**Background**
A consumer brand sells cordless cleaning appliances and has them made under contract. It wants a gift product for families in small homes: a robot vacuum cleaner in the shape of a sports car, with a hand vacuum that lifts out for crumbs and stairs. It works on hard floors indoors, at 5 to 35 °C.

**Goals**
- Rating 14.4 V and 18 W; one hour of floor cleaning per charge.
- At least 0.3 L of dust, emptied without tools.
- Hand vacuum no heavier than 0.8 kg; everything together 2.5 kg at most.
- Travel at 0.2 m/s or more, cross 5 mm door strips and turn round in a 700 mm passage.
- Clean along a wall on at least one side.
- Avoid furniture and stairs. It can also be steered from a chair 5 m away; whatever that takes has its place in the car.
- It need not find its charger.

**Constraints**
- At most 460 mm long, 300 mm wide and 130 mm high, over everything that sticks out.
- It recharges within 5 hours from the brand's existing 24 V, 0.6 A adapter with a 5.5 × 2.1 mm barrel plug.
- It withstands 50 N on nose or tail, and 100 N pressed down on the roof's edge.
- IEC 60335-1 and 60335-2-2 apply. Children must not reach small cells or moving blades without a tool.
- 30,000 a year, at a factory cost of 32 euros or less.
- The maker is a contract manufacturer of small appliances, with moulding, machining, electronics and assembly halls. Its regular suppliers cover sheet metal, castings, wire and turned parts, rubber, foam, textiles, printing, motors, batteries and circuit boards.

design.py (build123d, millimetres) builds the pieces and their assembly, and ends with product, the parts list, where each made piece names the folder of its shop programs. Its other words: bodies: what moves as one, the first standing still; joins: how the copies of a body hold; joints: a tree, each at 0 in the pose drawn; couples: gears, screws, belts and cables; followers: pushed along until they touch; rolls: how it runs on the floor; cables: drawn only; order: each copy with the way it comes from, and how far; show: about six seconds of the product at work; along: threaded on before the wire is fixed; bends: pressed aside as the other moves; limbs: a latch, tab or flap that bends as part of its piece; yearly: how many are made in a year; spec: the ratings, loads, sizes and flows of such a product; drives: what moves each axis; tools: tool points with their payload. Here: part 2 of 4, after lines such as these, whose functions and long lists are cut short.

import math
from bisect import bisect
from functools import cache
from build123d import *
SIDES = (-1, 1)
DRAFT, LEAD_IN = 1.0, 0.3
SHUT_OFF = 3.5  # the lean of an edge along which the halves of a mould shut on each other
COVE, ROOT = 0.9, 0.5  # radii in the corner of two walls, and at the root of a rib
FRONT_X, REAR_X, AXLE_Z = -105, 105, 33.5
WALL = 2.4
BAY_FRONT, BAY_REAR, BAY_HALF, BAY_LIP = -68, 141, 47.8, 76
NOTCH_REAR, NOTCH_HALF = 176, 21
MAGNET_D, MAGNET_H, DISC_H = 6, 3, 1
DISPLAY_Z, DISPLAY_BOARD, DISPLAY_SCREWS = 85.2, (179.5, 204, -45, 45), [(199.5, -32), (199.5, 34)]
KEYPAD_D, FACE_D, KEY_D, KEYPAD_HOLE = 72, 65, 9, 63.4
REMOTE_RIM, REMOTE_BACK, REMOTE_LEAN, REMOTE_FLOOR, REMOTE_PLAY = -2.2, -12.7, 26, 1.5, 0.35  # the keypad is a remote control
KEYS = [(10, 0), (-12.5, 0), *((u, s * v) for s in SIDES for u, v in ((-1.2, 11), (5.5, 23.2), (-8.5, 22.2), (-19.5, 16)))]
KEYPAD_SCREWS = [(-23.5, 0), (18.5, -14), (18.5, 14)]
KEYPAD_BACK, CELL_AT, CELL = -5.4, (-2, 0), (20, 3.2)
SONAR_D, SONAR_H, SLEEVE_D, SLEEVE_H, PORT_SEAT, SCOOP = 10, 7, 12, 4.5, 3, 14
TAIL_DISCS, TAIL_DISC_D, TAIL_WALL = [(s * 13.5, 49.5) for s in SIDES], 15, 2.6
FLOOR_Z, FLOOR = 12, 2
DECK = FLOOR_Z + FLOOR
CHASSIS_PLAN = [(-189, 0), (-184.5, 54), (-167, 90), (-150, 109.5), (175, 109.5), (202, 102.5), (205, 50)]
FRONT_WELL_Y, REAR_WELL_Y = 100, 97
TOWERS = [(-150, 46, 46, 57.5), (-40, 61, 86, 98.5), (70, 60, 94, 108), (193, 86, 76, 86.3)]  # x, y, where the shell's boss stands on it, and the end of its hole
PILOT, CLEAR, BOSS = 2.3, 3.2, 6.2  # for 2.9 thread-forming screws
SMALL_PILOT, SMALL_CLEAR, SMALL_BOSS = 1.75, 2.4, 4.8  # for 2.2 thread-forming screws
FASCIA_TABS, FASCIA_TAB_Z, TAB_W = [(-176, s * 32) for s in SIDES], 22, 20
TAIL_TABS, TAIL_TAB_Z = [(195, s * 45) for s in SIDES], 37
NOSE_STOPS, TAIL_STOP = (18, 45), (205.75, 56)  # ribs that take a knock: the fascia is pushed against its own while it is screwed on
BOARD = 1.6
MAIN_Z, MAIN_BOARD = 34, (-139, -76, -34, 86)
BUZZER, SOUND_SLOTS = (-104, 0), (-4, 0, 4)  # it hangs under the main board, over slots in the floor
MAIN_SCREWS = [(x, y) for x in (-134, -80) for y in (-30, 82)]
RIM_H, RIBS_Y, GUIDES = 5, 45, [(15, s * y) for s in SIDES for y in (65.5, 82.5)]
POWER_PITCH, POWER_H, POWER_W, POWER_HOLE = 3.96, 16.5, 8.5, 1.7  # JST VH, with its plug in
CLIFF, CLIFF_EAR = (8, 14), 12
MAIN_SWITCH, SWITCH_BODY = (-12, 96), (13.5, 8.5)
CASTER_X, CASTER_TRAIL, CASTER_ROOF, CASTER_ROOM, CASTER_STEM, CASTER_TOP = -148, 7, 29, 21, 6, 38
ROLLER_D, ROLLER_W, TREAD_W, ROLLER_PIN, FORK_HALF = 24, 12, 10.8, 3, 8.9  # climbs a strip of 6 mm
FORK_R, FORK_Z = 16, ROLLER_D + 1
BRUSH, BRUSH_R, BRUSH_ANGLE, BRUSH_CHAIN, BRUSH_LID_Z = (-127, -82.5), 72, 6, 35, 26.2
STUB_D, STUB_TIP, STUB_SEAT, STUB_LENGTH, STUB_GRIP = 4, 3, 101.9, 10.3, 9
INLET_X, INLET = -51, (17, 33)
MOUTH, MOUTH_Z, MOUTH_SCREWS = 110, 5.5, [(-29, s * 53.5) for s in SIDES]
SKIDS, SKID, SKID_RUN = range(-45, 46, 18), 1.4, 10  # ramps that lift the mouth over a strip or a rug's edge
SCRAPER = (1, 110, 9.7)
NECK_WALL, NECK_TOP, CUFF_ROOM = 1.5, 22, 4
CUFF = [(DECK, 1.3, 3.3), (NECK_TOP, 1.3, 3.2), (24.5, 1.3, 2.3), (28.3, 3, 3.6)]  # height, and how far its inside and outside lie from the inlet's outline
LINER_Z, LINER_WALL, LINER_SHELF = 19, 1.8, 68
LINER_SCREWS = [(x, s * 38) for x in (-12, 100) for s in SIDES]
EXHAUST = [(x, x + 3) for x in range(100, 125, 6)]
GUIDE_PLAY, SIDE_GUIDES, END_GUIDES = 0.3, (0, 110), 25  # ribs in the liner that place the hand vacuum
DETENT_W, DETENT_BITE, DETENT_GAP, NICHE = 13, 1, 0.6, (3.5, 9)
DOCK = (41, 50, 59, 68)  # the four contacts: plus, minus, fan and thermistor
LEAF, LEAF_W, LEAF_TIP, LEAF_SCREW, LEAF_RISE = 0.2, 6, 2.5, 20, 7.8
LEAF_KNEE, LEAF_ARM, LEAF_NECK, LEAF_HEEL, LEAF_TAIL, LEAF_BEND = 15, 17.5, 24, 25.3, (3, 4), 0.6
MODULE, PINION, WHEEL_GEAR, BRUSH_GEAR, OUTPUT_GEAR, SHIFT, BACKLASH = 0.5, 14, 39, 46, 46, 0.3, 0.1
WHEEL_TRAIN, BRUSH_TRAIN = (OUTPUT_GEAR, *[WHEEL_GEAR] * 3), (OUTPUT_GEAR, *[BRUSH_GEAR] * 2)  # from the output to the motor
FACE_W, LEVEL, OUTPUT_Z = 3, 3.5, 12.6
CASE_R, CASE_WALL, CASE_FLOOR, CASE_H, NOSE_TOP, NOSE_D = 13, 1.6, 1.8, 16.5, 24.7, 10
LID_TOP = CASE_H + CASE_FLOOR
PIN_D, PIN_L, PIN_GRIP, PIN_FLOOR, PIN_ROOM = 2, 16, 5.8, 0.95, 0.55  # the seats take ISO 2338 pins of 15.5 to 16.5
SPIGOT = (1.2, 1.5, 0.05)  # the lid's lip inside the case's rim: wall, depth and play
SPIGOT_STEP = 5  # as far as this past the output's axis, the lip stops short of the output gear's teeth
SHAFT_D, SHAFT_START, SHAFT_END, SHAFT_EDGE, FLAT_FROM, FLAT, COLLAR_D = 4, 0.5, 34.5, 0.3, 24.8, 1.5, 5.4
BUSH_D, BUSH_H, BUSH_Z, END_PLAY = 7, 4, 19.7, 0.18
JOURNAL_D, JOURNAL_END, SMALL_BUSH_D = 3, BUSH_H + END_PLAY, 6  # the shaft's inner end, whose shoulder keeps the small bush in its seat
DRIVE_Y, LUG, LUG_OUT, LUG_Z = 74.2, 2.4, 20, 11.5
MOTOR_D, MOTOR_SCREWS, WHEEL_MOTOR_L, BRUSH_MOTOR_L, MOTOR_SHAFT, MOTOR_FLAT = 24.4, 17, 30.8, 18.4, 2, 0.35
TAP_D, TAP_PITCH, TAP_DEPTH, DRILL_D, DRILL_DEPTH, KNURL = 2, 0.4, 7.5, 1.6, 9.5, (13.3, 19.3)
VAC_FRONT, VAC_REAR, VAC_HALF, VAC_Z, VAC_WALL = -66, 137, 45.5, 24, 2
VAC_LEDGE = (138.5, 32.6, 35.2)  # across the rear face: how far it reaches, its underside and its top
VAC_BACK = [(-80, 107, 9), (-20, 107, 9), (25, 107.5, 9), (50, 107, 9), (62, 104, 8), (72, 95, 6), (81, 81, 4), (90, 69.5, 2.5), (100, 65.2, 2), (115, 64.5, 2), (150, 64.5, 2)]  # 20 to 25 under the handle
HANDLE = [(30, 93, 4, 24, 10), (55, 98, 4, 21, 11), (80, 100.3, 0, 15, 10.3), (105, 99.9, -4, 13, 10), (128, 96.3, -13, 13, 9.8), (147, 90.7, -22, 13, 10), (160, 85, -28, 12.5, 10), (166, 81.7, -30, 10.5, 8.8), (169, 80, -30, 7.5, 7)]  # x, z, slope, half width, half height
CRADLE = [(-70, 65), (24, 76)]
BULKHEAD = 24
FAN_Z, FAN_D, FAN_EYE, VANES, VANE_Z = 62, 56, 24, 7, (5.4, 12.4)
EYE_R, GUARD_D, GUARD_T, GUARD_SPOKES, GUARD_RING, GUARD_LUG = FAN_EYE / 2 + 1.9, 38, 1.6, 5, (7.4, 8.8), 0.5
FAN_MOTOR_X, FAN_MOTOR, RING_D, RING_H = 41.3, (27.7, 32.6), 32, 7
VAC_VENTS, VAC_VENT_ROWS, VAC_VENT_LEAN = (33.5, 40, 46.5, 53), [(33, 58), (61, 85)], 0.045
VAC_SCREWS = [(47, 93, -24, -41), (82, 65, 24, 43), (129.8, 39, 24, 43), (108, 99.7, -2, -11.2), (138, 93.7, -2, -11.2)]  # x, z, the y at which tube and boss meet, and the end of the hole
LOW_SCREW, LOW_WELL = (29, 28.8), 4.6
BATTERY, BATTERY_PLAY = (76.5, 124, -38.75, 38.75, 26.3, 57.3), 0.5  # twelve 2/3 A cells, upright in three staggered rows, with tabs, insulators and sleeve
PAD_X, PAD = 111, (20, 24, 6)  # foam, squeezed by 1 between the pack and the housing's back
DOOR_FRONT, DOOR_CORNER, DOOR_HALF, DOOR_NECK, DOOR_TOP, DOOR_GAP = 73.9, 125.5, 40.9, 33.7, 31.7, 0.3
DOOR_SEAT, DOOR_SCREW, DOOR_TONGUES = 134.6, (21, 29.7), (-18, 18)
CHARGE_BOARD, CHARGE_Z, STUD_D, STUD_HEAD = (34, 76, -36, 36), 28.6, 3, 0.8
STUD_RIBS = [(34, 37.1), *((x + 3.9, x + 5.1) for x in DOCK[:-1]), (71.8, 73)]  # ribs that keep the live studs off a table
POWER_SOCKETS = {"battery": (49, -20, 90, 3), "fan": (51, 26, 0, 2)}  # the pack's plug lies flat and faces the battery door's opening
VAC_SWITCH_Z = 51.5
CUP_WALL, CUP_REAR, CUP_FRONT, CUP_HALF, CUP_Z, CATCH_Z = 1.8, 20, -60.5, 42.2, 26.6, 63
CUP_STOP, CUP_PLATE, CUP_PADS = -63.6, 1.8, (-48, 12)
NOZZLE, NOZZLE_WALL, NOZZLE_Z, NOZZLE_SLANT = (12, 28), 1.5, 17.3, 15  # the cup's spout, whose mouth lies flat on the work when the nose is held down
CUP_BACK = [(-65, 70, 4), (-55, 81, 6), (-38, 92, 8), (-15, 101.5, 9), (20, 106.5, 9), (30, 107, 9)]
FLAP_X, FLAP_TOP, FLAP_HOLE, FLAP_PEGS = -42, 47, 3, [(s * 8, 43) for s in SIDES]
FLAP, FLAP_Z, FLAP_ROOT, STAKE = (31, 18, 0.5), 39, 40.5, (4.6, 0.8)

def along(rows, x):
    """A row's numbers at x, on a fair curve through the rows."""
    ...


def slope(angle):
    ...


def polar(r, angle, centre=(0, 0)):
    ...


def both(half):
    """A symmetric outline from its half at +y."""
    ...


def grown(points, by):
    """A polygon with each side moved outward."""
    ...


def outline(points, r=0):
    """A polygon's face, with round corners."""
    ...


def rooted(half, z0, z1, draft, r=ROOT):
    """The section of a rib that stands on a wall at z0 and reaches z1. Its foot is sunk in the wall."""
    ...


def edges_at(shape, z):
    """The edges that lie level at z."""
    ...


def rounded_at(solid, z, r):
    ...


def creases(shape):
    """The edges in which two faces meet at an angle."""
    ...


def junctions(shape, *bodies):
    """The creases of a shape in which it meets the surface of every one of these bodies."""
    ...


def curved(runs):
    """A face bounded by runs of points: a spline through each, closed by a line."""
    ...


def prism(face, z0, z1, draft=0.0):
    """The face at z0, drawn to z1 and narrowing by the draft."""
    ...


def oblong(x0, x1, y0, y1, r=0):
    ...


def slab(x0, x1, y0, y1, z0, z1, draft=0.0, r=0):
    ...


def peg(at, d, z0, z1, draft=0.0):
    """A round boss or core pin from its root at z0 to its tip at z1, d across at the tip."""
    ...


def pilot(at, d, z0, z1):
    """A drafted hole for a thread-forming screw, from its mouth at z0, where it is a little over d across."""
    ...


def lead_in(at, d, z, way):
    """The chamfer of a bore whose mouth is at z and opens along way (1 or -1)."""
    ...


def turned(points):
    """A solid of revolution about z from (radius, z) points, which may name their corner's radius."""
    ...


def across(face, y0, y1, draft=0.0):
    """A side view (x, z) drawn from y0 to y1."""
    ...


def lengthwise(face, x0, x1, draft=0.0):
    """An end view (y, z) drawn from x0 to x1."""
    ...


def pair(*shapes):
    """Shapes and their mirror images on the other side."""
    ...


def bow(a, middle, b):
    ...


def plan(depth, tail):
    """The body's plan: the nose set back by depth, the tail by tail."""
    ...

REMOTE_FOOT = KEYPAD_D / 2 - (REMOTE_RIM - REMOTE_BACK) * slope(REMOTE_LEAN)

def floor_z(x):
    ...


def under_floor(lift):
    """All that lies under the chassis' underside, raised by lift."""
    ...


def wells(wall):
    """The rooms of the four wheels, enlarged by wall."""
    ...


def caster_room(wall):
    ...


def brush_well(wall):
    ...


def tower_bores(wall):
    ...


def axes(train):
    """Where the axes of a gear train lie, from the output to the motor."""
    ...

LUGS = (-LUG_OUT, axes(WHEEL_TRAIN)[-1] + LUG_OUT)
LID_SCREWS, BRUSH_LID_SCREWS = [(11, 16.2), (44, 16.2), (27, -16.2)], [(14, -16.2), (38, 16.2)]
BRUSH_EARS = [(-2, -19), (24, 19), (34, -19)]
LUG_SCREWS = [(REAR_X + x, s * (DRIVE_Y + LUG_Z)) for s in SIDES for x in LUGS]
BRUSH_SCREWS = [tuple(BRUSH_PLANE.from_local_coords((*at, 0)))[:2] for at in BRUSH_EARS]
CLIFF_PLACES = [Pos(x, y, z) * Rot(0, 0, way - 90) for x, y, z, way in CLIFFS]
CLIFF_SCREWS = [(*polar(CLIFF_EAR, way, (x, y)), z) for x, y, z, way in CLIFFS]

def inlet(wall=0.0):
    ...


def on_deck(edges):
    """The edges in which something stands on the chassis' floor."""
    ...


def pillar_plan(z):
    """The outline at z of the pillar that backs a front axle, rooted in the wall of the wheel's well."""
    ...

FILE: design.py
def make_chassis():
    posts = [*((at, MAIN_Z) for at in MAIN_SCREWS), *((at, FASCIA_TAB_Z) for at in FASCIA_TABS), *((at, TAIL_TAB_Z) for at in TAIL_TABS),
             *((at, AXLE_Z - LUG / 2) for at in LUG_SCREWS), *((at, BRUSH_LID_Z) for at in BRUSH_SCREWS)]
    with BuildPart() as tray:
        add(prism(both(CHASSIS_PLAN), 8, 40, 0.6))
        add(under_floor(FLOOR + RIM_H), mode=Mode.INTERSECT)
        add(prism(grown(both(CHASSIS_PLAN), -1.6), 42, 8, 0.6).cut(under_floor(FLOOR)), mode=Mode.SUBTRACT)
    with BuildPart() as part:
        add([*wells(FLOOR), caster_room(FLOOR), *tower_bores(FLOOR)])
        add(prism(both(CHASSIS_PLAN), 8, 100, 0.6), mode=Mode.INTERSECT)
        add(tray.part)
        add([slab(x - 4, x + 4, y - 0.9, y + 0.9, FLOOR_Z + 1, 30, 0.7) for x, y in GUIDES])  # cable guides
        fillet(on_deck(part.edges()), COVE)
        add(brush_well(FLOOR))
        # Posts, ribs, the caster's socket and the pillars of the front axles
        add([peg(at, BOSS, floor_z(at[0]) + 1, z, 0.6) for at, z in posts])
        add([peg(at, BOSS, FLOOR_Z + 1, DECK + 5.5, DRAFT) for at in MOUTH_SCREWS])
        add([peg((x, y), SMALL_BOSS, floor_z(x) + 1, z, DRAFT) for x, y, z in CLIFF_SCREWS])
        add(pair(lengthwise(Pos(RIBS_Y, 0) * rooted(0.7, DECK, LINER_Z - 0.5, DRAFT), -22, 145)))
        add(peg((CASTER_X, 0), 9.6, CASTER_ROOF + 1, CASTER_TOP, DRAFT))
        add(pair(Solid.make_loft([pillar_plan(z) for z in (FLOOR_Z + 1, AXLE_Z + 3.4)], ruled=True)))
        add(pair(*((slab(-192, -178, y - 0.9, y + 0.9, 8, 33, 0.6) & plan(WALL + 0.03, -6)).solid() for y in NOSE_STOPS)))
        add([*wells(0), caster_room(0), brush_well(0), *tower_bores(0), under_floor(0)], mode=Mode.SUBTRACT)
        add(pair(Plane.XZ * peg((FRONT_X, AXLE_Z), 6.4, -FRONT_WELL_Y + 0.5, -STUB_SEAT)))
        add(pair(rounded_at(slab(FRONT_X - 2, FRONT_X + 2, 91.8, FRONT_WELL_Y - 2, FLOOR_Z - 1, AXLE_Z - 3.4, 0.6, 1), AXLE_Z - 3.4, ROOT)), mode=Mode.SUBTRACT)
        # Holes and windows
        add([pilot(at, PILOT, z + 1, floor_z(at[0]) + 1.4) for at, z in posts], mode=Mode.SUBTRACT)
        add([peg(at, PILOT, FLOOR_Z - 1, DECK + 6) for at in MOUTH_SCREWS], mode=Mode.SUBTRACT)
        add([peg((x, y), SMALL_PILOT, z + 1, floor_z(x) + 1.4) for x, y, z in CLIFF_SCREWS], mode=Mode.SUBTRACT)
        add([peg((x, s * y), CLEAR, z - 3, z + 1) for x, y, z, _ in TOWERS for s in SIDES] + [peg(at, CLEAR, 8, 16) for at in LINER_SCREWS], mode=Mode.SUBTRACT)
        add([peg((CASTER_X, 0), CASTER_STEM + 0.1, CASTER_ROOF - 1, CASTER_TOP + 1, 0.5), peg(BRUSH, NOSE_D + 0.2, 8, BRUSH_LID_Z - 2, 0.5), prism(inlet(NECK_WALL + ROOT), 8, 16)], mode=Mode.SUBTRACT)
        add(pair(Plane.XZ * peg((FRONT_X, AXLE_Z), STUB_TIP - 0.04, -105, -STUB_SEAT + STUB_GRIP + 0.8), Plane.XZ * peg((REAR_X, AXLE_Z), NOSE_D + 0.4, -94, -100)), mode=Mode.SUBTRACT)
        add([place * slab(*(s * (size / 2 + 0.3) for size in CLIFF for s in SIDES), -12, 0) for place in CLIFF_PLACES], mode=Mode.SUBTRACT)
        add(Pos(*MAIN_SWITCH, FLOOR_Z) * slab(*(s * (size / 2 + 0.1) for size in SWITCH_BODY for s in SIDES), -2, 4), mode=Mode.SUBTRACT)
        add([slab(x0, x1, -30, 30, 8, 16, r=1) for x0, x1 in EXHAUST], mode=Mode.SUBTRACT)
        add([Pos(*BUZZER) * slab(-8, 8, y - 1.1, y + 1.1, 8, 16, r=1) for y in SOUND_SLOTS], mode=Mode.SUBTRACT)
    return part.part


def tub(wall):
    """The room of the hand vacuum, of its handle and of the two detents, enlarged by wall."""
    top = BAY_LIP - 0.3 + (0 if wall == LINER_WALL else 2)
    rooms = [slab(BAY_FRONT - wall, BAY_REAR + wall, -BAY_HALF - wall, BAY_HALF + wall, top, LINER_Z + LINER_WALL - wall, 0.7, 4 + wall),
             slab(BAY_FRONT - NICHE[0] - wall, BAY_REAR + NICHE[0] + wall, -NICHE[1] - wall, NICHE[1] + wall, top, LINER_Z + LINER_WALL - wall, 0.7, 1.8 + wall),
             slab(BAY_REAR - 10, NOTCH_REAR + wall, -NOTCH_HALF - wall, NOTCH_HALF + wall, top, LINER_SHELF - wall, DRAFT, 4 + wall)]
    return [rounded_at(room, z - wall, COVE + wall) for room, z in zip(rooms, (LINER_TOP, LINER_TOP, LINER_SHELF))]


LINER_TOP = LINER_Z + LINER_WALL
DETENTS = {"detent": (VAC_LEDGE[0], 1, 1.3), "front detent": (VAC_FRONT, -1, 1.0)}  # the edge that each finger holds down, the way that it gives, and its thickness
DETENT_Z = VAC_LEDGE[2] + 0.1


def detent_wedge(x, way, side_view):
    """A finger, or the opening under its nose. Both narrow upward, flush with each other."""
    half = lambda z: DETENT_W / 2 - (z - LINER_TOP - 4) * slope(SHUT_OFF)
    end_view = [(s * half(z), z) for s, z in ((-1, 10), (1, 10), (1, 45), (-1, 45))]
    return (across([(x + way * out, z) for out, z in side_view], -DETENT_W, DETENT_W) & lengthwise(end_view, x - 6, x + 6)).solid()


def detent_windows():
    """The openings in the liner's floor under the detents' noses. The front one runs into the opening for the cuff."""
    foot, top, tip, back = LINER_Z - 2, DETENT_Z + DETENT_BITE + 0.2, -DETENT_BITE - 0.4, DETENT_GAP + 0.2
    return [detent_wedge(x, way, [(back, foot), (back, top), (tip, top), (tip - (top - foot) * slope(2 * SHUT_OFF), foot)]) for x, way, _ in DETENTS.values()]


def detent(x, way, thickness):
    """A finger whose ramp of 45 degrees lies over an edge of the hand vacuum. The two let go at about 13 N together, less than the car weighs; upside down, the rear one has to bear 6 N and the front one 4 N, which it does only while the hand vacuum doesn't sit against its rear guides."""
    back = DETENT_GAP + thickness
    side_view = [(DETENT_GAP + 0.15, LINER_Z + 1), (DETENT_GAP, DETENT_Z - DETENT_GAP), (-DETENT_BITE, DETENT_Z + DETENT_BITE), (-DETENT_BITE, DETENT_Z + DETENT_BITE + 0.5),
                 (DETENT_GAP + 0.4, DETENT_Z + 5), (back - 0.1, DETENT_Z + 5), (back + 0.15, LINER_Z + 1)]
    return detent_wedge(x, way, side_view)


def guide(face, wall):
    """The outline of a rib that stands before a wall and leads the hand vacuum in."""
    return [(face, LINER_Z + 0.5), (face + math.copysign(0.14, wall - face), 35), (wall, 45), (wall, LINER_Z + 0.5)]


REST_Z = VAC_Z + (LINER_SCREWS[-1][1] - BOSS / 2) * slope(0.7) - 0.01  # the hand vacuum stands on the liner's four bosses


def make_bay_liner():
    bay, niches, shelf = tub(LINER_WALL)
    with BuildPart() as part:
        add([bay, shelf])
        fillet(junctions(part.part, bay, shelf), COVE)
        add(niches)
        fillet([e for e in junctions(part.part, niches) if (e @ 0.5).X > BAY_REAR and (e @ 0.5).Z < LINER_SHELF], COVE)
        add(tub(0), mode=Mode.SUBTRACT)
        add([peg(at, BOSS, LINER_Z + 1, z, DRAFT) for at in LINER_SCREWS for z in (DECK, REST_Z)])
        add([peg((x, LEAF_SCREW), SMALL_BOSS, LINER_Z + 1, DECK + 0.3, DRAFT) for x in DOCK])
        add(pair(*(lengthwise(guide(VAC_HALF + GUIDE_PLAY, BAY_HALF), x - 0.6, x + 0.6) for x in SIDE_GUIDES)))
        for face, wall in ((VAC_FRONT + 0.3 - GUIDE_PLAY, BAY_FRONT), (VAC_LEDGE[0] - 0.3 + GUIDE_PLAY, BAY_REAR)):
            add(pair((across(guide(face, wall), 0, 40) & slab(-80, 150, END_GUIDES - 0.8, END_GUIDES + 0.8, LINER_Z, 46, 0.6)).solid()))
        add(detent_windows(), mode=Mode.SUBTRACT)
        add([detent(*place) for place in DETENTS.values()])
        add([pilot(at, PILOT, DECK - 1, REST_Z - 1.5) for at in LINER_SCREWS] + [peg((x, LEAF_SCREW), SMALL_PILOT, DECK, 22) for x in DOCK], mode=Mode.SUBTRACT)
        add([slab(x - 1.8, x + 1.8, LEAF_HEEL - 0.2, LEAF_HEEL + 1.3, 18, 22) for x in DOCK], mode=Mode.SUBTRACT)
        add([slab(x0, x1, -30, 30, 18, 22, r=1) for x0, x1 in EXHAUST] + [prism(inlet(CUFF_ROOM), 18, 22)], mode=Mode.SUBTRACT)
    return part.part


SCRAPER_X = INLET_X + INLET[0] / 2 + NECK_WALL
MOUTH_TOP = FLOOR_Z - 2


def make_floor_mouth():
    x0, x1, half = INLET_X - INLET[0] / 2, INLET_X + INLET[0] / 2, MOUTH / 2
    with BuildPart() as part:
        add(slab(x0 - NECK_WALL - SKID_RUN - 1, -24, -half - 2.6, half + 2.6, FLOOR_Z, MOUTH_TOP, r=2))
        add(slab(x0 - NECK_WALL, SCRAPER_X + SCRAPER[0] + NECK_WALL, -half - NECK_WALL - 0.2, half + NECK_WALL + 0.2, MOUTH_TOP, MOUTH_Z, DRAFT, 2))
        add(prism(inlet(NECK_WALL + 0.06), FLOOR_Z, NECK_TOP, 0.5))
        fillet([e for z in (FLOOR_Z, MOUTH_TOP) for e in edges_at(part.part, z) if abs((e @ 0.5).Y) < half + 2 and abs((e @ 0.5).X - INLET_X) < INLET[0]], ROOT)
        front, back = x0 - NECK_WALL + 0.3, SCRAPER_X + SCRAPER[0] + NECK_WALL - 0.3
        ramps = across([(front - SKID_RUN - 0.3, MOUTH_TOP + 0.1), (front, MOUTH_Z), (back, MOUTH_Z), (back + SKID_RUN + 0.3, MOUTH_TOP + 0.1)], -half, half)
        add([ramps & slab(front - 15, back + 15, y - SKID / 2, y + SKID / 2, MOUTH_TOP + 1, MOUTH_Z - 1, DRAFT) for y in SKIDS])
        add([rounded_at(slab(x0, x1, -half, half, MOUTH_Z - 1, MOUTH_TOP, DRAFT, 1), MOUTH_TOP, 0.7), slab(SCRAPER_X - 0.02, SCRAPER_X + SCRAPER[0] + 0.02, -half - 0.1, half + 0.1, MOUTH_Z - 1, MOUTH_TOP, 0.5)], mode=Mode.SUBTRACT)
        add([prism(inlet(-0.3), MOUTH_TOP - 1, NECK_TOP + 1, 0.5), *(peg(at, CLEAR, 8, 13) for at in MOUTH_SCREWS)], mode=Mode.SUBTRACT)
    return part.part


def make_scraper():
    with BuildPart() as part:
        with BuildSketch():
            RectangleRounded(SCRAPER[1], SCRAPER[2], 0.6)
        extrude(amount=SCRAPER[0])
    return part.part


def funnel(rows):
    """A solid through the inlet's outline, enlarged by so much at each height."""
    return Solid.make_loft([Pos(0, 0, z) * inlet(by).outer_wire() for z, by in rows], ruled=True)


def make_docking_cuff():
    """Stretched onto the mouth's neck, round the cup's spout. Its thin lip gives way under the dust cup with about 1 N, and suction draws it tight."""
    with BuildPart() as part:
        add(funnel([(z, outside) for z, _, outside in CUFF]))
        add(funnel([(z, inside) for z, inside, _ in CUFF]), mode=Mode.SUBTRACT)
    return part.part


def make_dock_contact():
    """A leaf along y, about its foot's underside. The arm rises toward -y and tapers, to pass between the ribs beside its stud; the solder tail hangs through the liner."""
    knee, heel = (LEAF_KNEE, LEAF + LEAF_BEND), (LEAF_HEEL, -LEAF_BEND)
    rise, outer = -90 - LEAF_RISE, LEAF_BEND + LEAF
    tip = [polar(LEAF_ARM, rise - 90, polar(r, rise, knee)) for r in (outer, LEAF_BEND)]
    with BuildPart() as part:
        with BuildSketch(Plane.YZ):
            with BuildLine():
                Polyline(polar(outer, rise, knee), *tip, polar(LEAF_BEND, rise, knee))
                for r, z in ((LEAF_BEND, LEAF), (outer, 0)):
                    ThreePointArc(*(polar(r, a, knee) for a in (rise, rise / 2 - 45, -90)))
                    Line((LEAF_KNEE, z), (LEAF_HEEL, z))
                    ThreePointArc(*(polar(LEAF_BEND + z, a, heel) for a in (90, 45, 0)))
                Polyline(polar(outer, 0, heel), (LEAF_HEEL + outer, -LEAF_BEND - LEAF_TAIL[1]), (LEAF_HEEL + LEAF_BEND, -LEAF_BEND - LEAF_TAIL[1]), polar(LEAF_BEND, 0, heel))
            make_face()
        extrude(amount=LEAF_W / 2, both=True)
        add([slab(s * LEAF_TAIL[0] / 2, s * LEAF_W, LEAF_NECK, 30, -8, 2) for s in SIDES] + [peg((0, LEAF_SCREW), SMALL_CLEAR, -1, 1)], mode=Mode.SUBTRACT)
        end = LEAF_KNEE - LEAF_ARM
        add([prism([(s * LEAF_TIP / 2, end), (s * LEAF_W, end), (s * LEAF_W / 2, LEAF_KNEE)], -1, 5) for s in SIDES], mode=Mode.SUBTRACT)
    return part.part


def make_caster_fork():
    axle = ROLLER_D / 2
    with BuildPart() as part:
        add(turned([(0, FORK_Z), (FORK_R, FORK_Z), (FORK_R, FORK_Z + 2), (5, FORK_Z + 2), (4.8, CASTER_ROOF), (CASTER_STEM / 2, CASTER_ROOF), (CASTER_STEM / 2 - 0.1, CASTER_TOP + 0.25), (0, CASTER_TOP + 0.25)]))
        side_view = outline([(-11, FORK_Z + 1), (12.4, FORK_Z + 1), (CASTER_TRAIL + 4.4, axle - 4), (CASTER_TRAIL - 3.5, axle - 4)], 0.8)
        cheek = across(side_view, 4, 10) & slab(-14, 14, ROLLER_W / 2 + 0.1, FORK_HALF + 0.14, FORK_Z + 1, axle - 5, 0.6)
        add(pair(cheek.solid()))
        add([pilot((0, 0), PILOT, CASTER_TOP + 1, FORK_Z + 2), Plane.XZ * peg((CASTER_TRAIL, axle), ROLLER_PIN - 0.06, -11, 11)], mode=Mode.SUBTRACT)
    return part.part


def make_caster_roller():
    """Only its hub bears on the fork: the tread is narrower."""
    r, hub, w = ROLLER_D / 2, ROLLER_W / 2, TREAD_W / 2
    half = [(ROLLER_PIN / 2 + 0.1, 0), (ROLLER_PIN / 2 + 0.1 + hub * slope(0.6), hub), (3.2, hub), (3.3, 1), (r - 2.7, 1), (r - 2.5, w)]
    with BuildPart() as part:
        add(Solid.revolve(Plane.XZ * curved([*([a, b] for a, b in zip(half, half[1:])), [half[-1], (r - 1, w)], [(r - 1, w), (r, 0), (r - 1, -w)], [(r - 1, -w), (r - 2.5, -w)],
                                             *([(a[0], -a[1]), (b[0], -b[1])] for a, b in zip(half[::-1], half[-2::-1]))]), 360, Axis.Z))
    return part.part


# Headed pins: radius and height, from the tip to the head, with the shoulder that seats them at z = 0
STUD_SEAT = CHARGE_Z - VAC_Z
STUB_AXLE = [(0, -STUB_GRIP), (STUB_TIP / 2 - 0.3, -STUB_GRIP), (STUB_TIP / 2, 0.5 - STUB_GRIP), (STUB_TIP / 2, 0), (STUB_D / 2, 0), (STUB_D / 2, STUB_LENGTH),
             (3.2, STUB_LENGTH), (3.2, STUB_LENGTH + 1.1), (2.7, STUB_LENGTH + 1.5), (0, STUB_LENGTH + 1.5)]
TAIL_DISC = [(0, -9), (1.7, -9), (2, -8.5), (2, 0), (TAIL_DISC_D / 2, 0), (TAIL_DISC_D / 2, 1.1), (TAIL_DISC_D / 2 - 0.5, 1.5), (0, 1.5)]
CASTER_PIN = [(0, 0.1 - 2 * FORK_HALF), (1.2, 0.1 - 2 * FORK_HALF), (ROLLER_PIN / 2, 0.6 - 2 * FORK_HALF), (ROLLER_PIN / 2, 0), (2.5, 0), (2.5, 0.7), (2.1, 1), (0, 1)]
DOCK_STUD = [(0, STUD_SEAT + 2.2), (1, STUD_SEAT + 2.2), (1, STUD_SEAT), (STUD_D / 2, STUD_SEAT), (STUD_D / 2, 0), (2.5, 0), (2.5, -0.4), (1, -STUD_HEAD), (0, -STUD_HEAD)]


def headed_pin(profile):
    with BuildPart() as part:
        with BuildSketch(Plane.XZ):
            with BuildLine():
                Polyline(*profile, close=True)
            make_face()
        revolve(axis=Axis.Z)
    return part.part


def make_stub_axle():
    return headed_pin(STUB_AXLE)

def make_tail_disc():
    return headed_pin(TAIL_DISC)


def make_roller_pin():
    return headed_pin(CASTER_PIN)


def make_dock_stud():
    return headed_pin(DOCK_STUD)


def make_cover_disc():
    with BuildPart() as part:
        with BuildSketch():
            Circle(MAGNET_D / 2)
        extrude(amount=DISC_H)
    return part.part


def make_sonar_sleeve():
    """A grommet: flange in front of the fascia's seat, bead behind it, and its wall squeezed by a fifth."""
    r, bore = SLEEVE_D / 2 + 0.06, SONAR_D / 2 - 0.18
    with BuildPart() as part:
        add(turned([(bore, -SLEEVE_H), (r - 0.3, -SLEEVE_H), (r + 0.2, -PORT_SEAT - 0.3), (r, -PORT_SEAT - 0.05), (r, 0), (r + 0.25, 0), (r + 0.25, 0.3), (r - 0.4, 0.8), (bore - 0.4, 0.8), (bore - 0.4, 0), (bore, 0)]))
    return part.part


def washer(bore, d, h):
    with BuildPart() as part:
        with BuildSketch():
            Circle(d / 2)
            Circle(bore / 2, mode=Mode.SUBTRACT)
        extrude(amount=h)
    return part.part


FELT = (SHAFT_D, NOSE_D, 1)


def make_felt_washer():
    return washer(*FELT)


# ---- Gearboxes: the output is on the z axis, the train runs along +x, the case's floor is at z = 0
def gear_face(teeth, shift, turn=0.0):
    """Involute teeth of 20 degrees, one of them on +x before the turn."""
    pitch, angle = MODULE * teeth / 2, math.radians(20)
    base, root, tip = pitch * math.cos(angle), pitch - MODULE * (1.25 - shift), pitch + MODULE * (1 + shift)
    involute = lambda r: math.tan(a := math.acos(min(base / r, 1))) - a
    half = lambda r: math.degrees((MODULE * (math.pi / 2 + 2 * shift * math.tan(angle)) - BACKLASH / 2) / (2 * pitch) + involute(pitch) - involute(r))
    radii, edges = (root, (root + 2 * pitch + tip) / 4, tip), []
    for k in range(teeth):
        at = turn + 360 * k / teeth
        up, down = ([polar(r, at + s * half(r)) for r in radii] for s in SIDES)
        edges += [Edge.make_three_point_arc(*up), Edge.make_line(up[2], down[2]), Edge.make_three_point_arc(*down[::-1]), Edge.make_line(down[0], polar(root, at + 360 / teeth - half(root)))]
    return Face(Wire(edges))


PINION_H = LEVEL + 0.1


def compound_gear(teeth):
    with BuildPart() as part:
        extrude(gear_face(teeth, -SHIFT), amount=FACE_W, dir=(0, 0, 1))
        extrude(Pos(0, 0, FACE_W) * gear_face(PINION, SHIFT, 180 / PINION), amount=PINION_H, dir=(0, 0, 1))
        add([peg((0, 0), PIN_D + 0.15, -1, 8), lead_in((0, 0), PIN_D + 0.15, 0, -1)], mode=Mode.SUBTRACT)
    return part.part


def make_wheel_gear():
    return compound_gear(WHEEL_GEAR)


def make_brush_gear():
    return compound_gear(BRUSH_GEAR)


def make_output_gear():
    """Pressed home against the shaft's collar. Its hub reaches to the lid's bush, and so keeps that in its seat."""
    with BuildPart() as part:
        extrude(gear_face(OUTPUT_GEAR, -SHIFT), amount=FACE_W, dir=(0, 0, 1))
        add(peg((0, 0), 6.5, FACE_W, BUSH_Z - OUTPUT_Z - END_PLAY, DRAFT))
        add([peg((0, 0), SHAFT_D - 0.09, -1, 8), lead_in((0, 0), SHAFT_D - 0.09, 0, -1)], mode=Mode.SUBTRACT)
    return part.part


def flatted(d, z0, z1, tight=0.0):
    """A motor shaft's end with its flat, or the bore that is pressed onto it."""
    return peg((0, 0), d - tight, z0, z1) & slab(-d, d / 2 - MOTOR_FLAT, -d, d, z0, z1)


def make_motor_pinion():
    with BuildPart() as part:
        extrude(gear_face(PINION, SHIFT, 180 / PINION), amount=FACE_W + 0.4, dir=(0, 0, 1))
        add([flatted(MOTOR_SHAFT, -1, 8, 0.02), lead_in((0, 0), MOTOR_SHAFT - 0.02, 0, -1) & slab(-2, MOTOR_SHAFT / 2 - MOTOR_FLAT + 0.1, -2, 2, -1, 1)], mode=Mode.SUBTRACT)
    return part.part


SHAFT_R, JOURNAL_R = SHAFT_D / 2 - 0.01, JOURNAL_D / 2 - 0.01


def make_output_shaft():
    """With a collar between the small bush and the gear, knurled under the gear, with two flats and a tapped end for the wheel or brush."""
    with BuildPart() as part:
        for r, z0, z1 in ((JOURNAL_R, SHAFT_START, JOURNAL_END), (COLLAR_D / 2, JOURNAL_END, OUTPUT_Z), (SHAFT_R, OUTPUT_Z, SHAFT_END)):
            with BuildSketch(Plane.XY.offset(z0)):
                Circle(r)
            extrude(amount=z1 - z0)
        circles = part.edges().filter_by(GeomType.CIRCLE).sort_by(Axis.Z)
        chamfer([circles[0], circles[-1]], SHAFT_EDGE)
        add(Pos(0, 0, SHAFT_END) * turned([(0, 0), (TAP_D / 2, 0), (TAP_D / 2, -TAP_DEPTH), (DRILL_D / 2, -TAP_DEPTH), (DRILL_D / 2, 0.5 - DRILL_DEPTH), (0, -DRILL_DEPTH)]), mode=Mode.SUBTRACT)
        add([slab(s * FLAT, s * 3, -3, 3, FLAT_FROM, SHAFT_END + 1) for s in SIDES], mode=Mode.SUBTRACT)
    return part.part


def stadium(train, r):
    length = axes(train)[-1]
    return Face(Wire([Edge.make_line((0, -r), (length, -r)), Edge.make_three_point_arc((length, -r), (length + r, 0), (length, r)), Edge.make_line((length, r), (0, r)), Edge.make_three_point_arc((0, r), (-r, 0), (0, -r))]))


RIM_R = CASE_R + CASE_WALL + 0.25


def gear_z(k):
    """The underside of the k-th wheel from the output."""
    return OUTPUT_Z - LEVEL * k


def pinion_z(train):
    return gear_z(len(train) - 1) - 0.2


def pin_z(k):
    """The floor of the seat of the k-th wheel's pin."""
    return max(gear_z(k) - END_PLAY - PIN_GRIP, PIN_FLOOR - CASE_FLOOR)


def gear_case(train, screws):
    *pins, motor = axes(train)[1:]
    seats = [((x, 0), gear_z(k) - END_PLAY, pin_z(k)) for k, x in enumerate(pins, 1)]
    with BuildPart() as part:
        add(rounded_at(prism(stadium(train, RIM_R), CASE_H, -CASE_FLOOR, 0.7), -CASE_FLOOR, COVE + CASE_WALL))
        add(rounded_at(prism(stadium(train, RIM_R - CASE_WALL), CASE_H, 0, 0.7), 0, COVE), mode=Mode.SUBTRACT)
        add([peg((0, 0), SMALL_BUSH_D + 3, -1, BUSH_H, DRAFT), *(peg(at, 4.4, -1, top, DRAFT) for at, top, _ in seats), *(peg(at, SMALL_BOSS, CASE_H, CASE_H - 8, DRAFT) for at in screws)])
        add([peg((0, 0), SMALL_BUSH_D - 0.06, 0, 5), *(peg(at, PIN_D + 0.02, top + 1, floor, 0.55) for at, top, floor in seats)], mode=Mode.SUBTRACT)
        add([lead_in((0, 0), SMALL_BUSH_D - 0.06, BUSH_H, 1), *(lead_in(at, PIN_D + 0.1, top, 1) for at, top, _ in seats)], mode=Mode.SUBTRACT)
        add([peg((motor, 0), 6.6, -3, 1), *(peg((motor, s * MOTOR_SCREWS / 2), CLEAR, -3, 1) for s in SIDES)], mode=Mode.SUBTRACT)
        add([pilot(at, SMALL_PILOT, CASE_H + 1, CASE_H - 6.6) for at in screws], mode=Mode.SUBTRACT)
    return part.part


def gear_lid(train, screws):
    *pins, motor = axes(train)[1:]
    seats = [((x, 0), gear_z(k) + FACE_W + PINION_H + END_PLAY, pin_z(k) + PIN_L + PIN_ROOM) for k, x in enumerate(pins, 1)]
    wall, depth, play = SPIGOT
    lip = RIM_R - CASE_WALL - play
    with BuildPart() as part:
        add(prism(stadium(train, lip), CASE_H, CASE_H - depth, 8))  # tapered, so that it finds the case after the pins find their seats
        add(prism(stadium(train, lip - wall), CASE_H - depth - 1, CASE_H + 1, DRAFT), mode=Mode.SUBTRACT)
        add(slab(-RIM_R, SPIGOT_STEP, -RIM_R, RIM_R, OUTPUT_Z, OUTPUT_Z + LEVEL, DRAFT), mode=Mode.SUBTRACT)
        add([prism(stadium(train, RIM_R), CASE_H, LID_TOP), *(peg(at, SMALL_BOSS + 0.3, CASE_H, LID_TOP) for at in screws)])
        add(peg((motor, 0), 3, CASE_H + 1, pinion_z(train) + FACE_W + 1.1, DRAFT))  # keeps the pinion on its shaft
        add([peg((0, 0), NOSE_D, CASE_H + 1, NOSE_TOP, 0.5), *(peg(at, 4.4, CASE_H + 1, foot, DRAFT) for at, foot, _ in seats)])
        add([peg(at, 4.4, CASE_H + 1, end + PIN_FLOOR, DRAFT) for at, _, end in seats if end + PIN_FLOOR > LID_TOP])
        add([peg((0, 0), BUSH_D + 0.1, CASE_H - 1, BUSH_Z + 1, DRAFT), peg((0, 0), BUSH_D - 0.06, CASE_H, BUSH_Z + BUSH_H), peg((0, 0), SHAFT_D + 0.4, CASE_H, NOSE_TOP + 1)], mode=Mode.SUBTRACT)
        add([peg(at, PIN_D + 0.02, foot - 1, end, 0.55) for at, foot, end in seats] + [peg(at, SMALL_CLEAR, CASE_H - 1, LID_TOP + 1) for at in screws], mode=Mode.SUBTRACT)
        add([lead_in((0, 0), BUSH_D + 0.2, CASE_H, -1), *(lead_in(at, PIN_D + 0.1, foot, -1) for at, foot, _ in seats)], mode=Mode.SUBTRACT)
    return part.part


def ear(at, d, z0, z1):
    """A lug on the side of a gear case or lid."""
    x, y = at
    return slab(x - d / 2, x + d / 2, math.copysign(RIM_R - 1.2, y), y + math.copysign(d / 2, y), z0, z1, r=0) & (peg(at, d + 0.02, z0, z1) + slab(x - d, x + d, 0, y, z0, z1))


def make_wheel_gear_case():
    with BuildPart() as part:
        add(gear_case(WHEEL_TRAIN, LID_SCREWS))
        add([slab(x - math.copysign(LUG_OUT - RIM_R + 1, x), x + math.copysign(4.2, x), -LUG / 2 - 0.04, LUG / 2 + 0.04, CASE_H, LUG_Z - 5, 0.6) for x in LUGS])
        add([Plane.XZ * peg((x, LUG_Z), CLEAR, -3, 3) for x in LUGS], mode=Mode.SUBTRACT)
    return part.part


def make_wheel_gear_lid():
    return gear_lid(WHEEL_TRAIN, LID_SCREWS)


def make_brush_gear_case():
    with BuildPart() as part:
        add(gear_case(BRUSH_TRAIN, BRUSH_LID_SCREWS))
        add([ear(at, 7, CASE_H - CASE_FLOOR, CASE_H) for at in BRUSH_EARS])
        add([peg(at, CLEAR, 10, CASE_H + 1) for at in BRUSH_EARS], mode=Mode.SUBTRACT)
    return part.part


def make_brush_gear_lid():
    with BuildPart() as part:
        add(gear_lid(BRUSH_TRAIN, BRUSH_LID_SCREWS))
        add([ear(at, 7, CASE_H, LID_TOP) for at in BRUSH_EARS])
        add([peg(at, CLEAR, CASE_H - 1, LID_TOP + 1) for at in BRUSH_EARS], mode=Mode.SUBTRACT)
    return part.part


# ---- Remote control, about the middle of its face, +x toward the tail
KEY_SWITCH_H, MAT_Z, MAT = 2.5, -1.9, 0.9  # the mat lies on the switches, 0.3 under the face


REMOTE_SCREW_Z, BEAM_WINDOW = KEYPAD_BACK - BOARD - 1.2, (KEYPAD_HOLE / 2 - 1.1, KEYPAD_D / 2 + 2, -3.5, 3.5, REMOTE_BACK - 1, REMOTE_RIM - 0.6)


def remote_room():
    """The inside of the remote's bowl, with the seat of its face."""
    seat, bore, floor = FACE_D / 2 + 0.15, KEYPAD_HOLE / 2, REMOTE_BACK + REMOTE_FLOOR
    return turned([(0, floor), (REMOTE_FOOT - 1.2, floor, COVE), (bore - 0.2, KEYPAD_BACK - BOARD - 0.3), (bore, -1.6), (seat, -1.6), (seat + 0.07, 1), (0, 1)])


def make_keypad_bezel():
    """The remote's bowl, whose rim shows round the face. Three screws hold board and face in it, and shut the coin cell away from children."""
    r, seat = KEYPAD_D / 2, FACE_D / 2 + 0.15
    with BuildPart() as part:
        add(turned([(0, REMOTE_BACK), (REMOTE_FOOT, REMOTE_BACK, COVE + REMOTE_FLOOR), (r, REMOTE_RIM), (r - 0.1, -0.5), (r - 0.9, 0.3), (0, 0.3)]))
        add(remote_room(), mode=Mode.SUBTRACT)
        add([peg(at, SMALL_BOSS + 2.6, REMOTE_BACK + 1, KEYPAD_BACK - BOARD, DRAFT) for at in KEYPAD_SCREWS])
        add(slab(KEYPAD_HOLE / 2 + 0.1, seat + 0.5, -0.6, 0.6, -2, 0))  # clocks the face
        add([peg(at, d, REMOTE_BACK - 1, z, draft) for at in KEYPAD_SCREWS for d, z, draft in ((4.6, REMOTE_SCREW_Z, DRAFT), (SMALL_CLEAR, KEYPAD_BACK, 0))], mode=Mode.SUBTRACT)
        add(slab(*BEAM_WINDOW, SHUT_OFF), mode=Mode.SUBTRACT)  # for the infrared sender
        add(slab(-seat - 0.5, 1 - seat, -1.2, 1.2, 1, -1.55, DRAFT), mode=Mode.SUBTRACT)  # room for the trace of the face's gate
    return part.part


def make_keypad_face():
    with BuildPart() as part:
        with BuildSketch():
            Circle(FACE_D / 2)
            with Locations(*KEYS):
                Circle(KEY_D / 2 + 0.25, mode=Mode.SUBTRACT)
            with Locations((FACE_D / 2, 0)):
                Rectangle(5, 1.5, mode=Mode.SUBTRACT)
        extrude(amount=-1.6)
        add([peg(at, SMALL_BOSS, -1, KEYPAD_BACK, DRAFT) for at in KEYPAD_SCREWS])
        add([peg(at, SMALL_PILOT, KEYPAD_BACK - 1, -1) for at in KEYPAD_SCREWS], mode=Mode.SUBTRACT)
    return part.part


def make_key_mat():
    with BuildPart() as part:
        with BuildSketch(Plane.XY.offset(MAT_Z)):
            Circle(KEYPAD_HOLE / 2 - 1.5)
            with Locations(*KEYPAD_SCREWS):
                Circle(SMALL_BOSS / 2 + 0.05, mode=Mode.SUBTRACT)
        extrude(amount=-MAT)
        add([Pos(*at) * turned([(0, KEYPAD_BACK + KEY_SWITCH_H), (1.4, KEYPAD_BACK + KEY_SWITCH_H), (1.7, MAT_Z - 0.4), (KEY_D / 2, MAT_Z - 0.4), (KEY_D / 2 - 0.05, 0.2), (KEY_D / 2 - 0.5, 0.6), (0, 0.6)]) for at in KEYS])
    return part.part


# ---- Bare circuit boards
def board(face, holes):
    with BuildPart() as part:
        extrude(face, amount=BOARD, dir=(0, 0, 1))
        add([peg(at, d, -1, BOARD + 1) for at, d in holes], mode=Mode.SUBTRACT)
    return part.part


KEYPAD_BOARD_D, STUD_HOLE = 62, 2.1
DISPLAY_SOCKETS = {"loom": (200.5, 0, 90, 8), "wing socket": (200.5, 18, 90, 2)}  # on the board's underside


def make_main_board():
    return board(oblong(*MAIN_BOARD), [(at, CLEAR) for at in MAIN_SCREWS])


def make_keypad_board():
    return board(Face(Wire.make_circle(KEYPAD_BOARD_D / 2)), [(at, SMALL_CLEAR) for at in KEYPAD_SCREWS])


def make_display_board():
    return board(oblong(*DISPLAY_BOARD), [(at, SMALL_CLEAR) for at in DISPLAY_SCREWS])


def power_poles(name):
    """Where the pins of a power plug stand in the charge board."""
    x, y, turn, poles = POWER_SOCKETS[name]
    return [polar(POWER_PITCH * (k - (poles - 1) / 2), turn, (x, y)) for k in range(poles)]


def make_charge_board():
    return board(oblong(*CHARGE_BOARD), [*(((x, 0), STUD_HOLE) for x in DOCK), *((at, POWER_HOLE) for name in POWER_SOCKETS for at in power_poles(name))])


# ---- Hand vacuum
def vault(x, half, bottom, top, crown, inset, keel=0.0):
    """The hand vacuum's end view at x: round feet, upright sides and a crowned back."""
    half, bottom, foot, shoulder = half - inset, bottom + inset, 6 - 0.7 * inset, 5 + 0.75 * crown - 0.6 * inset
    back = lambda y: top - crown * (y / half) ** 2
    p = lambda y, z: Vector(x, y, z)
    edges = [bow(p(shoulder - half, back(half - shoulder)), p(0, top), p(half - shoulder, back(half - shoulder)))]
    for s in SIDES:
        low, high = bottom + half * keel, back(half) + crown * (shoulder / half) ** 2
        edges += [Edge.make_bezier(p(s * (half - shoulder), back(half - shoulder)), p(s * half, high), p(s * half, high - shoulder)), Edge.make_line(p(s * half, high - shoulder), p(s * half, low + foot)),
                  Edge.make_bezier(p(s * half, low + foot), p(s * half, low), p(s * (half - foot), low - foot * keel))]
    toe = lambda s: p(s * (half - foot), bottom + (half - foot) * keel)
    sole = [Edge.make_line(toe(1), p(0, bottom)), Edge.make_line(p(0, bottom), toe(-1))] if keel else [Edge.make_line(toe(1), toe(-1))]
    return Wire([edges[0], *edges[4:], *sole, *edges[3:0:-1]])


def back_at(rows, x, depth):
    """Height and crown of a back, depth under its surface."""
    top, crown = along(rows, x)
    return top - depth * math.hypot(1, along(rows, x + 0.5)[0] - along(rows, x - 0.5)[0]), crown


def handle_plane(x, z, angle):
    return Plane((x, 0, z), x_dir=(0, 1, 0), z_dir=(math.cos(math.radians(angle)), 0, math.sin(math.radians(angle))))


HANDLE_TIP = handle_plane(*HANDLE[-1][:3])


@cache
def housing(depth):
    """Motor housing, cradle and handle filled solid, depth under their surface."""
    lean, neck, tip = VAC_HALF * slope(0.7), HANDLE[-3][0], HANDLE[-1][0]
    corners = [(VAC_FRONT, 0), (VAC_FRONT + lean, VAC_HALF + 1.5), (VAC_REAR - lean, VAC_HALF + 1.5), (VAC_REAR, 0)]
    top_view = outline(grown(both(corners), -depth))
    oval = lambda x, z, a, w, h: Wire([Edge.make_ellipse(w - depth, h - depth, handle_plane(x, z, a).offset(-depth * (x - neck) / (tip - neck) * (x > neck)))])
    with BuildPart() as part:
        add(Solid.make_loft([vault(x, VAC_HALF, VAC_Z, *back_at(VAC_BACK, x, depth), depth, slope(0.7)) for x in range(-70, 141, 5)]))
        add(prism(top_view.fillet_2d(10 - depth, [v for v in top_view.vertices() if abs(v.Y) > 1]), 10, 120), mode=Mode.INTERSECT)
        add([Solid.make_loft([oval(x, *along(HANDLE[:-2], x)) for x in range(HANDLE[0][0], neck + 1, 10)]), Solid.make_loft([oval(*row) for row in HANDLE[-3:]])])
    return part.part


def cradle_front(side):
    """All that lies in front of the bulkhead."""
    return across(oblong(-90, BULKHEAD, 0, 130), -2 * side, 50 * side, 0.5)


def over_cradle(side):
    """All that lies above the cradle's edge, which dips across the front toward the seam"""
    (x0, z0), (_, z1), dip = *CRADLE, (VAC_HALF + 1) * (slope(SHUT_OFF) - slope(0.5))
    return across([(x0, z0 - dip), (BULKHEAD + 6, z1 + 0.7 - dip), (BULKHEAD + 6, 125), (x0, 125)], -2 * side, 50 * side, SHUT_OFF)


def wall_corners(room, side, x0, x1, top=130):
    """The corners of a room in one half of the housing, between x0 and x1."""
    return [e for e in creases(room) if x0 < (e @ 0.5).X < x1 and (e @ 0.5).Z < top and side * (e @ 0.5).Y > 0]


RING_RIBS = (FAN_MOTOR_X + 3.2, FAN_MOTOR_X + FAN_MOTOR[1] - 3.2)  # they press on the rings' flanges, and leave the motor no end play
PACK_RIBS, BOARD_RIBS = (95, 118), (37, 62)


WELL, TUBE, REBATE, DOOR_LIP = 6.2, 9, 1.35, 26.85
LOW_FLOOR = {1: REBATE + 2, -1: -6.6}  # where the low screw's well ends in each half


def screws_from(side):
    """The housing's screws that go in from one side."""
    return [(x, z, y, end) for x, z, y, end in VAC_SCREWS if (y - end) * side > 0]


def seam_notches(side):
    """Openings in the seam for the studs, the charge socket, the switch and the front detent."""
    notch = lambda d, z0, z1: (peg((0, 0), d, z0, z1) + slab(-d / 2, d / 2, 0, -2 * side, z0, z1)) & across(oblong(-d, d, z0, z1), -2 * side, d * side, SHUT_OFF)
    return [*(Pos(x, 0, 0) * notch(STUD_D + 0.1, 20, 27) for x in DOCK), HANDLE_TIP * Rot(0, 0, -90) * notch(7.1, -2.6, 1),
            slab(VAC_REAR - 3, VAC_REAR + 1, -2.6, 2.6, VAC_SWITCH_Z - 5.6, VAC_SWITCH_Z + 5.6),
            across(oblong(VAC_FRONT - 1.5, VAC_FRONT + VAC_WALL + 1.2, VAC_LEDGE[2] - 0.5, DETENT_Z + 5.5), -2 * side, (DETENT_W / 2 + 1) * side, SHUT_OFF)]


def floor_openings(side):
    """Openings for the spout and the battery door, and last the recess for the door's rear flange, which is seated in the right half only."""
    door = lambda x0, x1, top, half: across(oblong(x0, x1, 0, top), -2 * side, (half + DOOR_GAP) * side, 0.5)
    return [prism(inlet(CUFF_ROOM), 0, 26.9), door(DOOR_FRONT - DOOR_GAP - 0.3, DOOR_CORNER + DOOR_GAP + 0.3, DOOR_LIP + 0.45, DOOR_HALF), door(DOOR_CORNER - 2, VAC_REAR, DOOR_LIP + 0.45, DOOR_NECK),
            door(DOOR_SEAT - (0.22 if side > 0 else 0.8), VAC_REAR + 20, DOOR_TOP + 0.5, DOOR_NECK)]


def vac_vents(side):
    return [across(outline([(x + dx + (z - FAN_Z) * VAC_VENT_LEAN, z) for dx, z in ((-1, a), (1, a), (1, b), (-1, b))], 0.8), 43.4 * side, 48 * side) for x in VAC_VENTS for a, b in VAC_VENT_ROWS]


def cup_half(x):
    return CUP_HALF - (CUP_REAR - x) * slope(0.7)


def housing_half(side):
    """side 1 has the rebate, side -1 the lip."""
    rib = lambda x0, x1, z0, z1, y: across(oblong(x0 - 0.3, x1 + 0.3, z0, z1), 47 * side, y * side, 0.5)
    post = lambda x, z, d, y0, y1: Plane.XZ * peg((x, z), d, -y0, -y1, 0.5)
    x0, x1, y0, y1, z0, z1 = BATTERY
    with BuildPart() as ribs:
        add([rib(x - 0.9, x + 0.9, FAN_Z - 19, FAN_Z + 19, -2) for x in RING_RIBS])
        add(lengthwise(Pos(0, FAN_Z) * Face(Wire.make_circle(RING_D / 2 - 0.3)), 30, 80), mode=Mode.SUBTRACT)
        add([rib(x - 0.6, x + 0.6, 20, z1 + 12, 22) for x in PACK_RIBS] + [rib(x0 - 2, x0 - 0.6, 31.5, z1 - 4, 32)] + [rib(x - 0.6, x + 0.6, 20, CHARGE_Z + 4, 32) for x in BOARD_RIBS])
        add([slab(x0, x1, y0 - BATTERY_PLAY, y1 + BATTERY_PLAY, 18, z1 + 2 * BATTERY_PLAY), slab(30, 70, CHARGE_BOARD[2] - 0.2, CHARGE_BOARD[3] + 0.2, CHARGE_Z, CHARGE_Z + BOARD + 0.1)], mode=Mode.SUBTRACT)
        add([post(x, z, d, 47 * side, y) for s, d in ((side, TUBE), (-side, BOSS)) for x, z, y, _ in screws_from(s)])
        add(across(Pos(*LOW_SCREW) * oblong(-4.4, 4, -4, 4, 2.5), 47 * side, -2 * side, 0.5))
        if side > 0:  # the boss of the battery door's screw hangs on the rear wall
            add([rib(DOOR_SEAT - 4.6, VAC_REAR - 1, DOOR_LIP + 0.5, DOOR_TOP + 0.45, DOOR_SCREW[0] - 3.5), rib(DOOR_SEAT - 1.2, VAC_REAR - 1, DOOR_TOP - 1, DOOR_TOP + 1.6, DOOR_SCREW[0] - 3.5)])
        else:  # and the rear screw's tube is joined to that wall
            x, z, *_ = max(screws_from(side))
            add(rib(x + 2, VAC_REAR - 1, z - 3.8, z + 3.8, 0))
    with BuildPart() as motor_room:
        add(housing(VAC_WALL))
        add([across(oblong(-90, BULKHEAD + 2.2, 0, 130), 50 * side, -2 * side, 0.5), slab(-100, 200, -2 * side, -60 * side, 0, 130)], mode=Mode.SUBTRACT)
        fillet(wall_corners(motor_room.part, side, BULKHEAD, BULKHEAD + 4) + wall_corners(motor_room.part, side, VAC_REAR - 12, VAC_REAR, 70), COVE)
        add(ribs.part, mode=Mode.SUBTRACT)
        for places, r in ((RING_RIBS, 0.7), ((*PACK_RIBS, *BOARD_RIBS, x0 - 1.3), ROOT)):  # a flank that runs through a vent keeps its corner
            roots = [e for e in junctions(motor_room.part, housing(VAC_WALL)) if e.bounding_box().size.X < 0.9 and side * (e @ 0.5).Y > 5]
            fillet([e for e in roots if min(abs((e @ 0.5).X - x) for x in places) < 1.5 < abs((e @ 0.5).X - VAC_VENTS[2])], r)
    with BuildPart() as cup_room:
        add(housing(VAC_WALL))
        add(cradle_front(side), mode=Mode.INTERSECT)
        fillet(wall_corners(cup_room.part, side, VAC_FRONT, BULKHEAD), COVE)
        add(over_cradle(side) & cradle_front(side))
        add(lengthwise([(side * y, CATCH_Z + z) for y, z in ((44, -2.05), (41.95, 0), (41.95, 0.6), (44, 5.4))], -22, -10), mode=Mode.SUBTRACT)  # catch for the cup, with a ramp each way
        add(across(oblong(-39, -37, 20, CUP_Z + 0.72), 47 * side, 22 * side, 0.5), mode=Mode.SUBTRACT)  # rest for the cup's nose
        add([across(oblong(x - 0.7, x + 0.7, 36, 52), 45 * side, (cup_half(x) + 0.15) * side, 0.5) for x in CUP_PADS], mode=Mode.SUBTRACT)  # pads that centre the cup
    with BuildPart() as part:
        add(housing(0))
        add(slab(-100, 200, 0, 60 * side, 0, 130), mode=Mode.INTERSECT)
        if side > 0:
            add(housing(1) & slab(-100, 200, -1, REBATE, 0, 130), mode=Mode.SUBTRACT)
        else:
            add([housing(1.1) & slab(-100, 200, -1, REBATE - 0.15, 0, 130), post(*LOW_SCREW, SMALL_BOSS, 0, REBATE)])
        add([post(x, z, TUBE, 3 * side, y) for x, z, y, _ in screws_from(side)])
        add(across(oblong(VAC_REAR - 0.9, *VAC_LEDGE), 0, 36 * side, 0.5))
        add([across(oblong(a, b, VAC_Z - 1.6, VAC_Z + 0.7), 0, 10 * side, 0.5) for a, b in STUD_RIBS])
        add(motor_room.part, mode=Mode.SUBTRACT)
        add(cup_room.part, mode=Mode.SUBTRACT)
        add(vac_vents(side), mode=Mode.SUBTRACT)
        add([lengthwise(Pos(0, FAN_Z) * Face(Wire.make_circle(EYE_R)), 20, 28), *seam_notches(side), *floor_openings(side)], mode=Mode.SUBTRACT)
        for x, z, y, _ in screws_from(side):
            add([post(x, z, WELL, 48 * side, y + 2 * side), Plane.XZ * peg((x, z), CLEAR, side - y, -y - 3 * side)], mode=Mode.SUBTRACT)
        add([Plane.XZ * pilot((x, z), PILOT, side - y, -end) for x, z, y, end in screws_from(-side)], mode=Mode.SUBTRACT)
        add([post(*LOW_SCREW, LOW_WELL, 48 * side, LOW_FLOOR[side]), Plane.XZ * peg(LOW_SCREW, SMALL_CLEAR if side > 0 else SMALL_PILOT, -4, 5)], mode=Mode.SUBTRACT)
        if side > 0:
            add(Plane.YZ * peg(DOOR_SCREW, SMALL_PILOT, DOOR_SEAT + 1, DOOR_SEAT - 6), mode=Mode.SUBTRACT)
    return part.part


def make_right_housing():
    return housing_half(1)


def make_left_housing():
    return housing_half(-1)


def make_battery_door():
    """Hooked over the floor by two tongues and held by one screw in the rear face."""
    z0, z1, back = REST_Z + 0.01, BATTERY[4], VAC_REAR - 0.4
    with BuildPart() as part:
        add(prism(both([(DOOR_FRONT, DOOR_HALF), (DOOR_CORNER, DOOR_HALF), (DOOR_CORNER, DOOR_NECK), (back, DOOR_NECK)]), z0, z1))
        add(pair(slab(BATTERY[0] + 1, DOOR_CORNER, BATTERY[3] + BATTERY_PLAY, DOOR_HALF, z1, DOOR_LIP)))
        add([slab(DOOR_SEAT + 0.15, back, -DOOR_NECK, DOOR_NECK, z1, DOOR_TOP, 0.5), slab(DOOR_SEAT - 0.02, back, DOOR_SCREW[0] - 2.5, DOOR_SCREW[0] + 2.5, z1, DOOR_TOP, 0.5)])
        add([slab(DOOR_FRONT - 1.8, DOOR_FRONT + 1, y - 7, y + 7, z1, z1 + 1.4) for y in DOOR_TONGUES])
        add(Plane.YZ * peg(DOOR_SCREW, SMALL_CLEAR, DOOR_SEAT - 1, back + 1), mode=Mode.SUBTRACT)
    return part.part


def make_battery_pad():
    with BuildPart() as part:
        with BuildSketch():
            RectangleRounded(*PAD[:2], 2)
        extrude(amount=PAD[2])
    return part.part


def nozzle(wall=0.0):
    return oblong(INLET_X - NOZZLE[0] / 2 - wall, INLET_X + NOZZLE[0] / 2 + wall, -NOZZLE[1] / 2 - wall, NOZZLE[1] / 2 + wall, 2 + wall)


def nozzle_bore():
    return rounded_at(prism(nozzle(), NOZZLE_Z - 4, FLAP_TOP - 2, 0.55), FLAP_TOP - 2, COVE)


def cup_section(x, depth, at=None):
    """The cup's end view at x, depth under its surface; drawn at another x if that is given."""
    return vault(x if at is None else at, cup_half(x), CUP_Z + CUP_HALF - cup_half(x), *back_at(CUP_BACK, x, depth), depth)


def cup(depth):
    """The dust cup filled solid, depth under its surface."""
    x0, x1 = CUP_FRONT + depth, CUP_REAR + bool(depth)
    return Solid.make_loft([cup_section(x0 + (x1 - x0) * k / 10, depth) for k in range(11)])

def dust_cup(staked):
    """It holds 0.33 L. The flap's pegs are moulded straight, and staked once the flap is on."""
    r, x = FLAP_HOLE / 2 - 0.05, FLAP_X + FLAP[2]
    head = [(r, x), (STAKE[0] / 2, x), (STAKE[0] / 2, x + STAKE[1])] if staked else [(r, x + STAKE[1] * (STAKE[0] / 2 / r) ** 2)]
    with BuildPart() as room:
        add(cup(CUP_WALL))
        add(lengthwise(oblong(-NOZZLE[1] / 2 - 2.8, NOZZLE[1] / 2 + 2.8, 20, FLAP_TOP + 0.3, 2), CUP_FRONT - 2, FLAP_X, 0.7), mode=Mode.SUBTRACT)  # inlet box
        fillet([e for e in creases(room.part) if (e @ 0.5).X < FLAP_X - 1 or (e @ 0.5).X < FLAP_X + 1 and e.bounding_box().max.Z < FLAP_Z - FLAP[1] / 2], 0.7)
        add([Plane.YZ * Pos(*at) * turned([(0, FLAP_X - 1), (r, FLAP_X - 1), *head, (0, head[-1][1])]) for at in FLAP_PEGS], mode=Mode.SUBTRACT)
    with BuildPart() as part:
        add(cup(0))
        add(pair(lengthwise([(41, CATCH_Z - 5), (43.05, CATCH_Z - 2), (43.05, CATCH_Z - 1.17), (41, CATCH_Z + 0.88)], CUP_REAR, -24)))  # beads for the cradle's catches
        # Two tabs bear on the cradle's front and hold the cup against the fan's gasket; the cuff seals on the lower one
        add([lengthwise(oblong(-20.5, 20.5, z, z + CUP_WALL), CUP_FRONT + 1, CUP_STOP, 0.7) for z in (CUP_Z + CUP_HALF - cup_half(CUP_FRONT) + 0.02, FAN_Z - 3)])
        add(prism(nozzle(NOZZLE_WALL + 0.15), CUP_Z + 2, NOZZLE_Z - 4, 0.55) & Pos(INLET_X, 0, NOZZLE_Z) * Rot(0, NOZZLE_SLANT, 0) * slab(-20, 20, -20, 20, 0, 20))
        fillet(junctions(part.part, cup(0), prism(nozzle(NOZZLE_WALL + 0.15), CUP_Z + 2, NOZZLE_Z - 4, 0.55)), COVE)
        add(room.part, mode=Mode.SUBTRACT)
        add([nozzle_bore(), slab(FLAP_X - 4.5, FLAP_X + 0.5, -12.5, 12.5, 31.5, 39.5)], mode=Mode.SUBTRACT)
    return part.part


def make_dust_cup():
    return dust_cup(True)
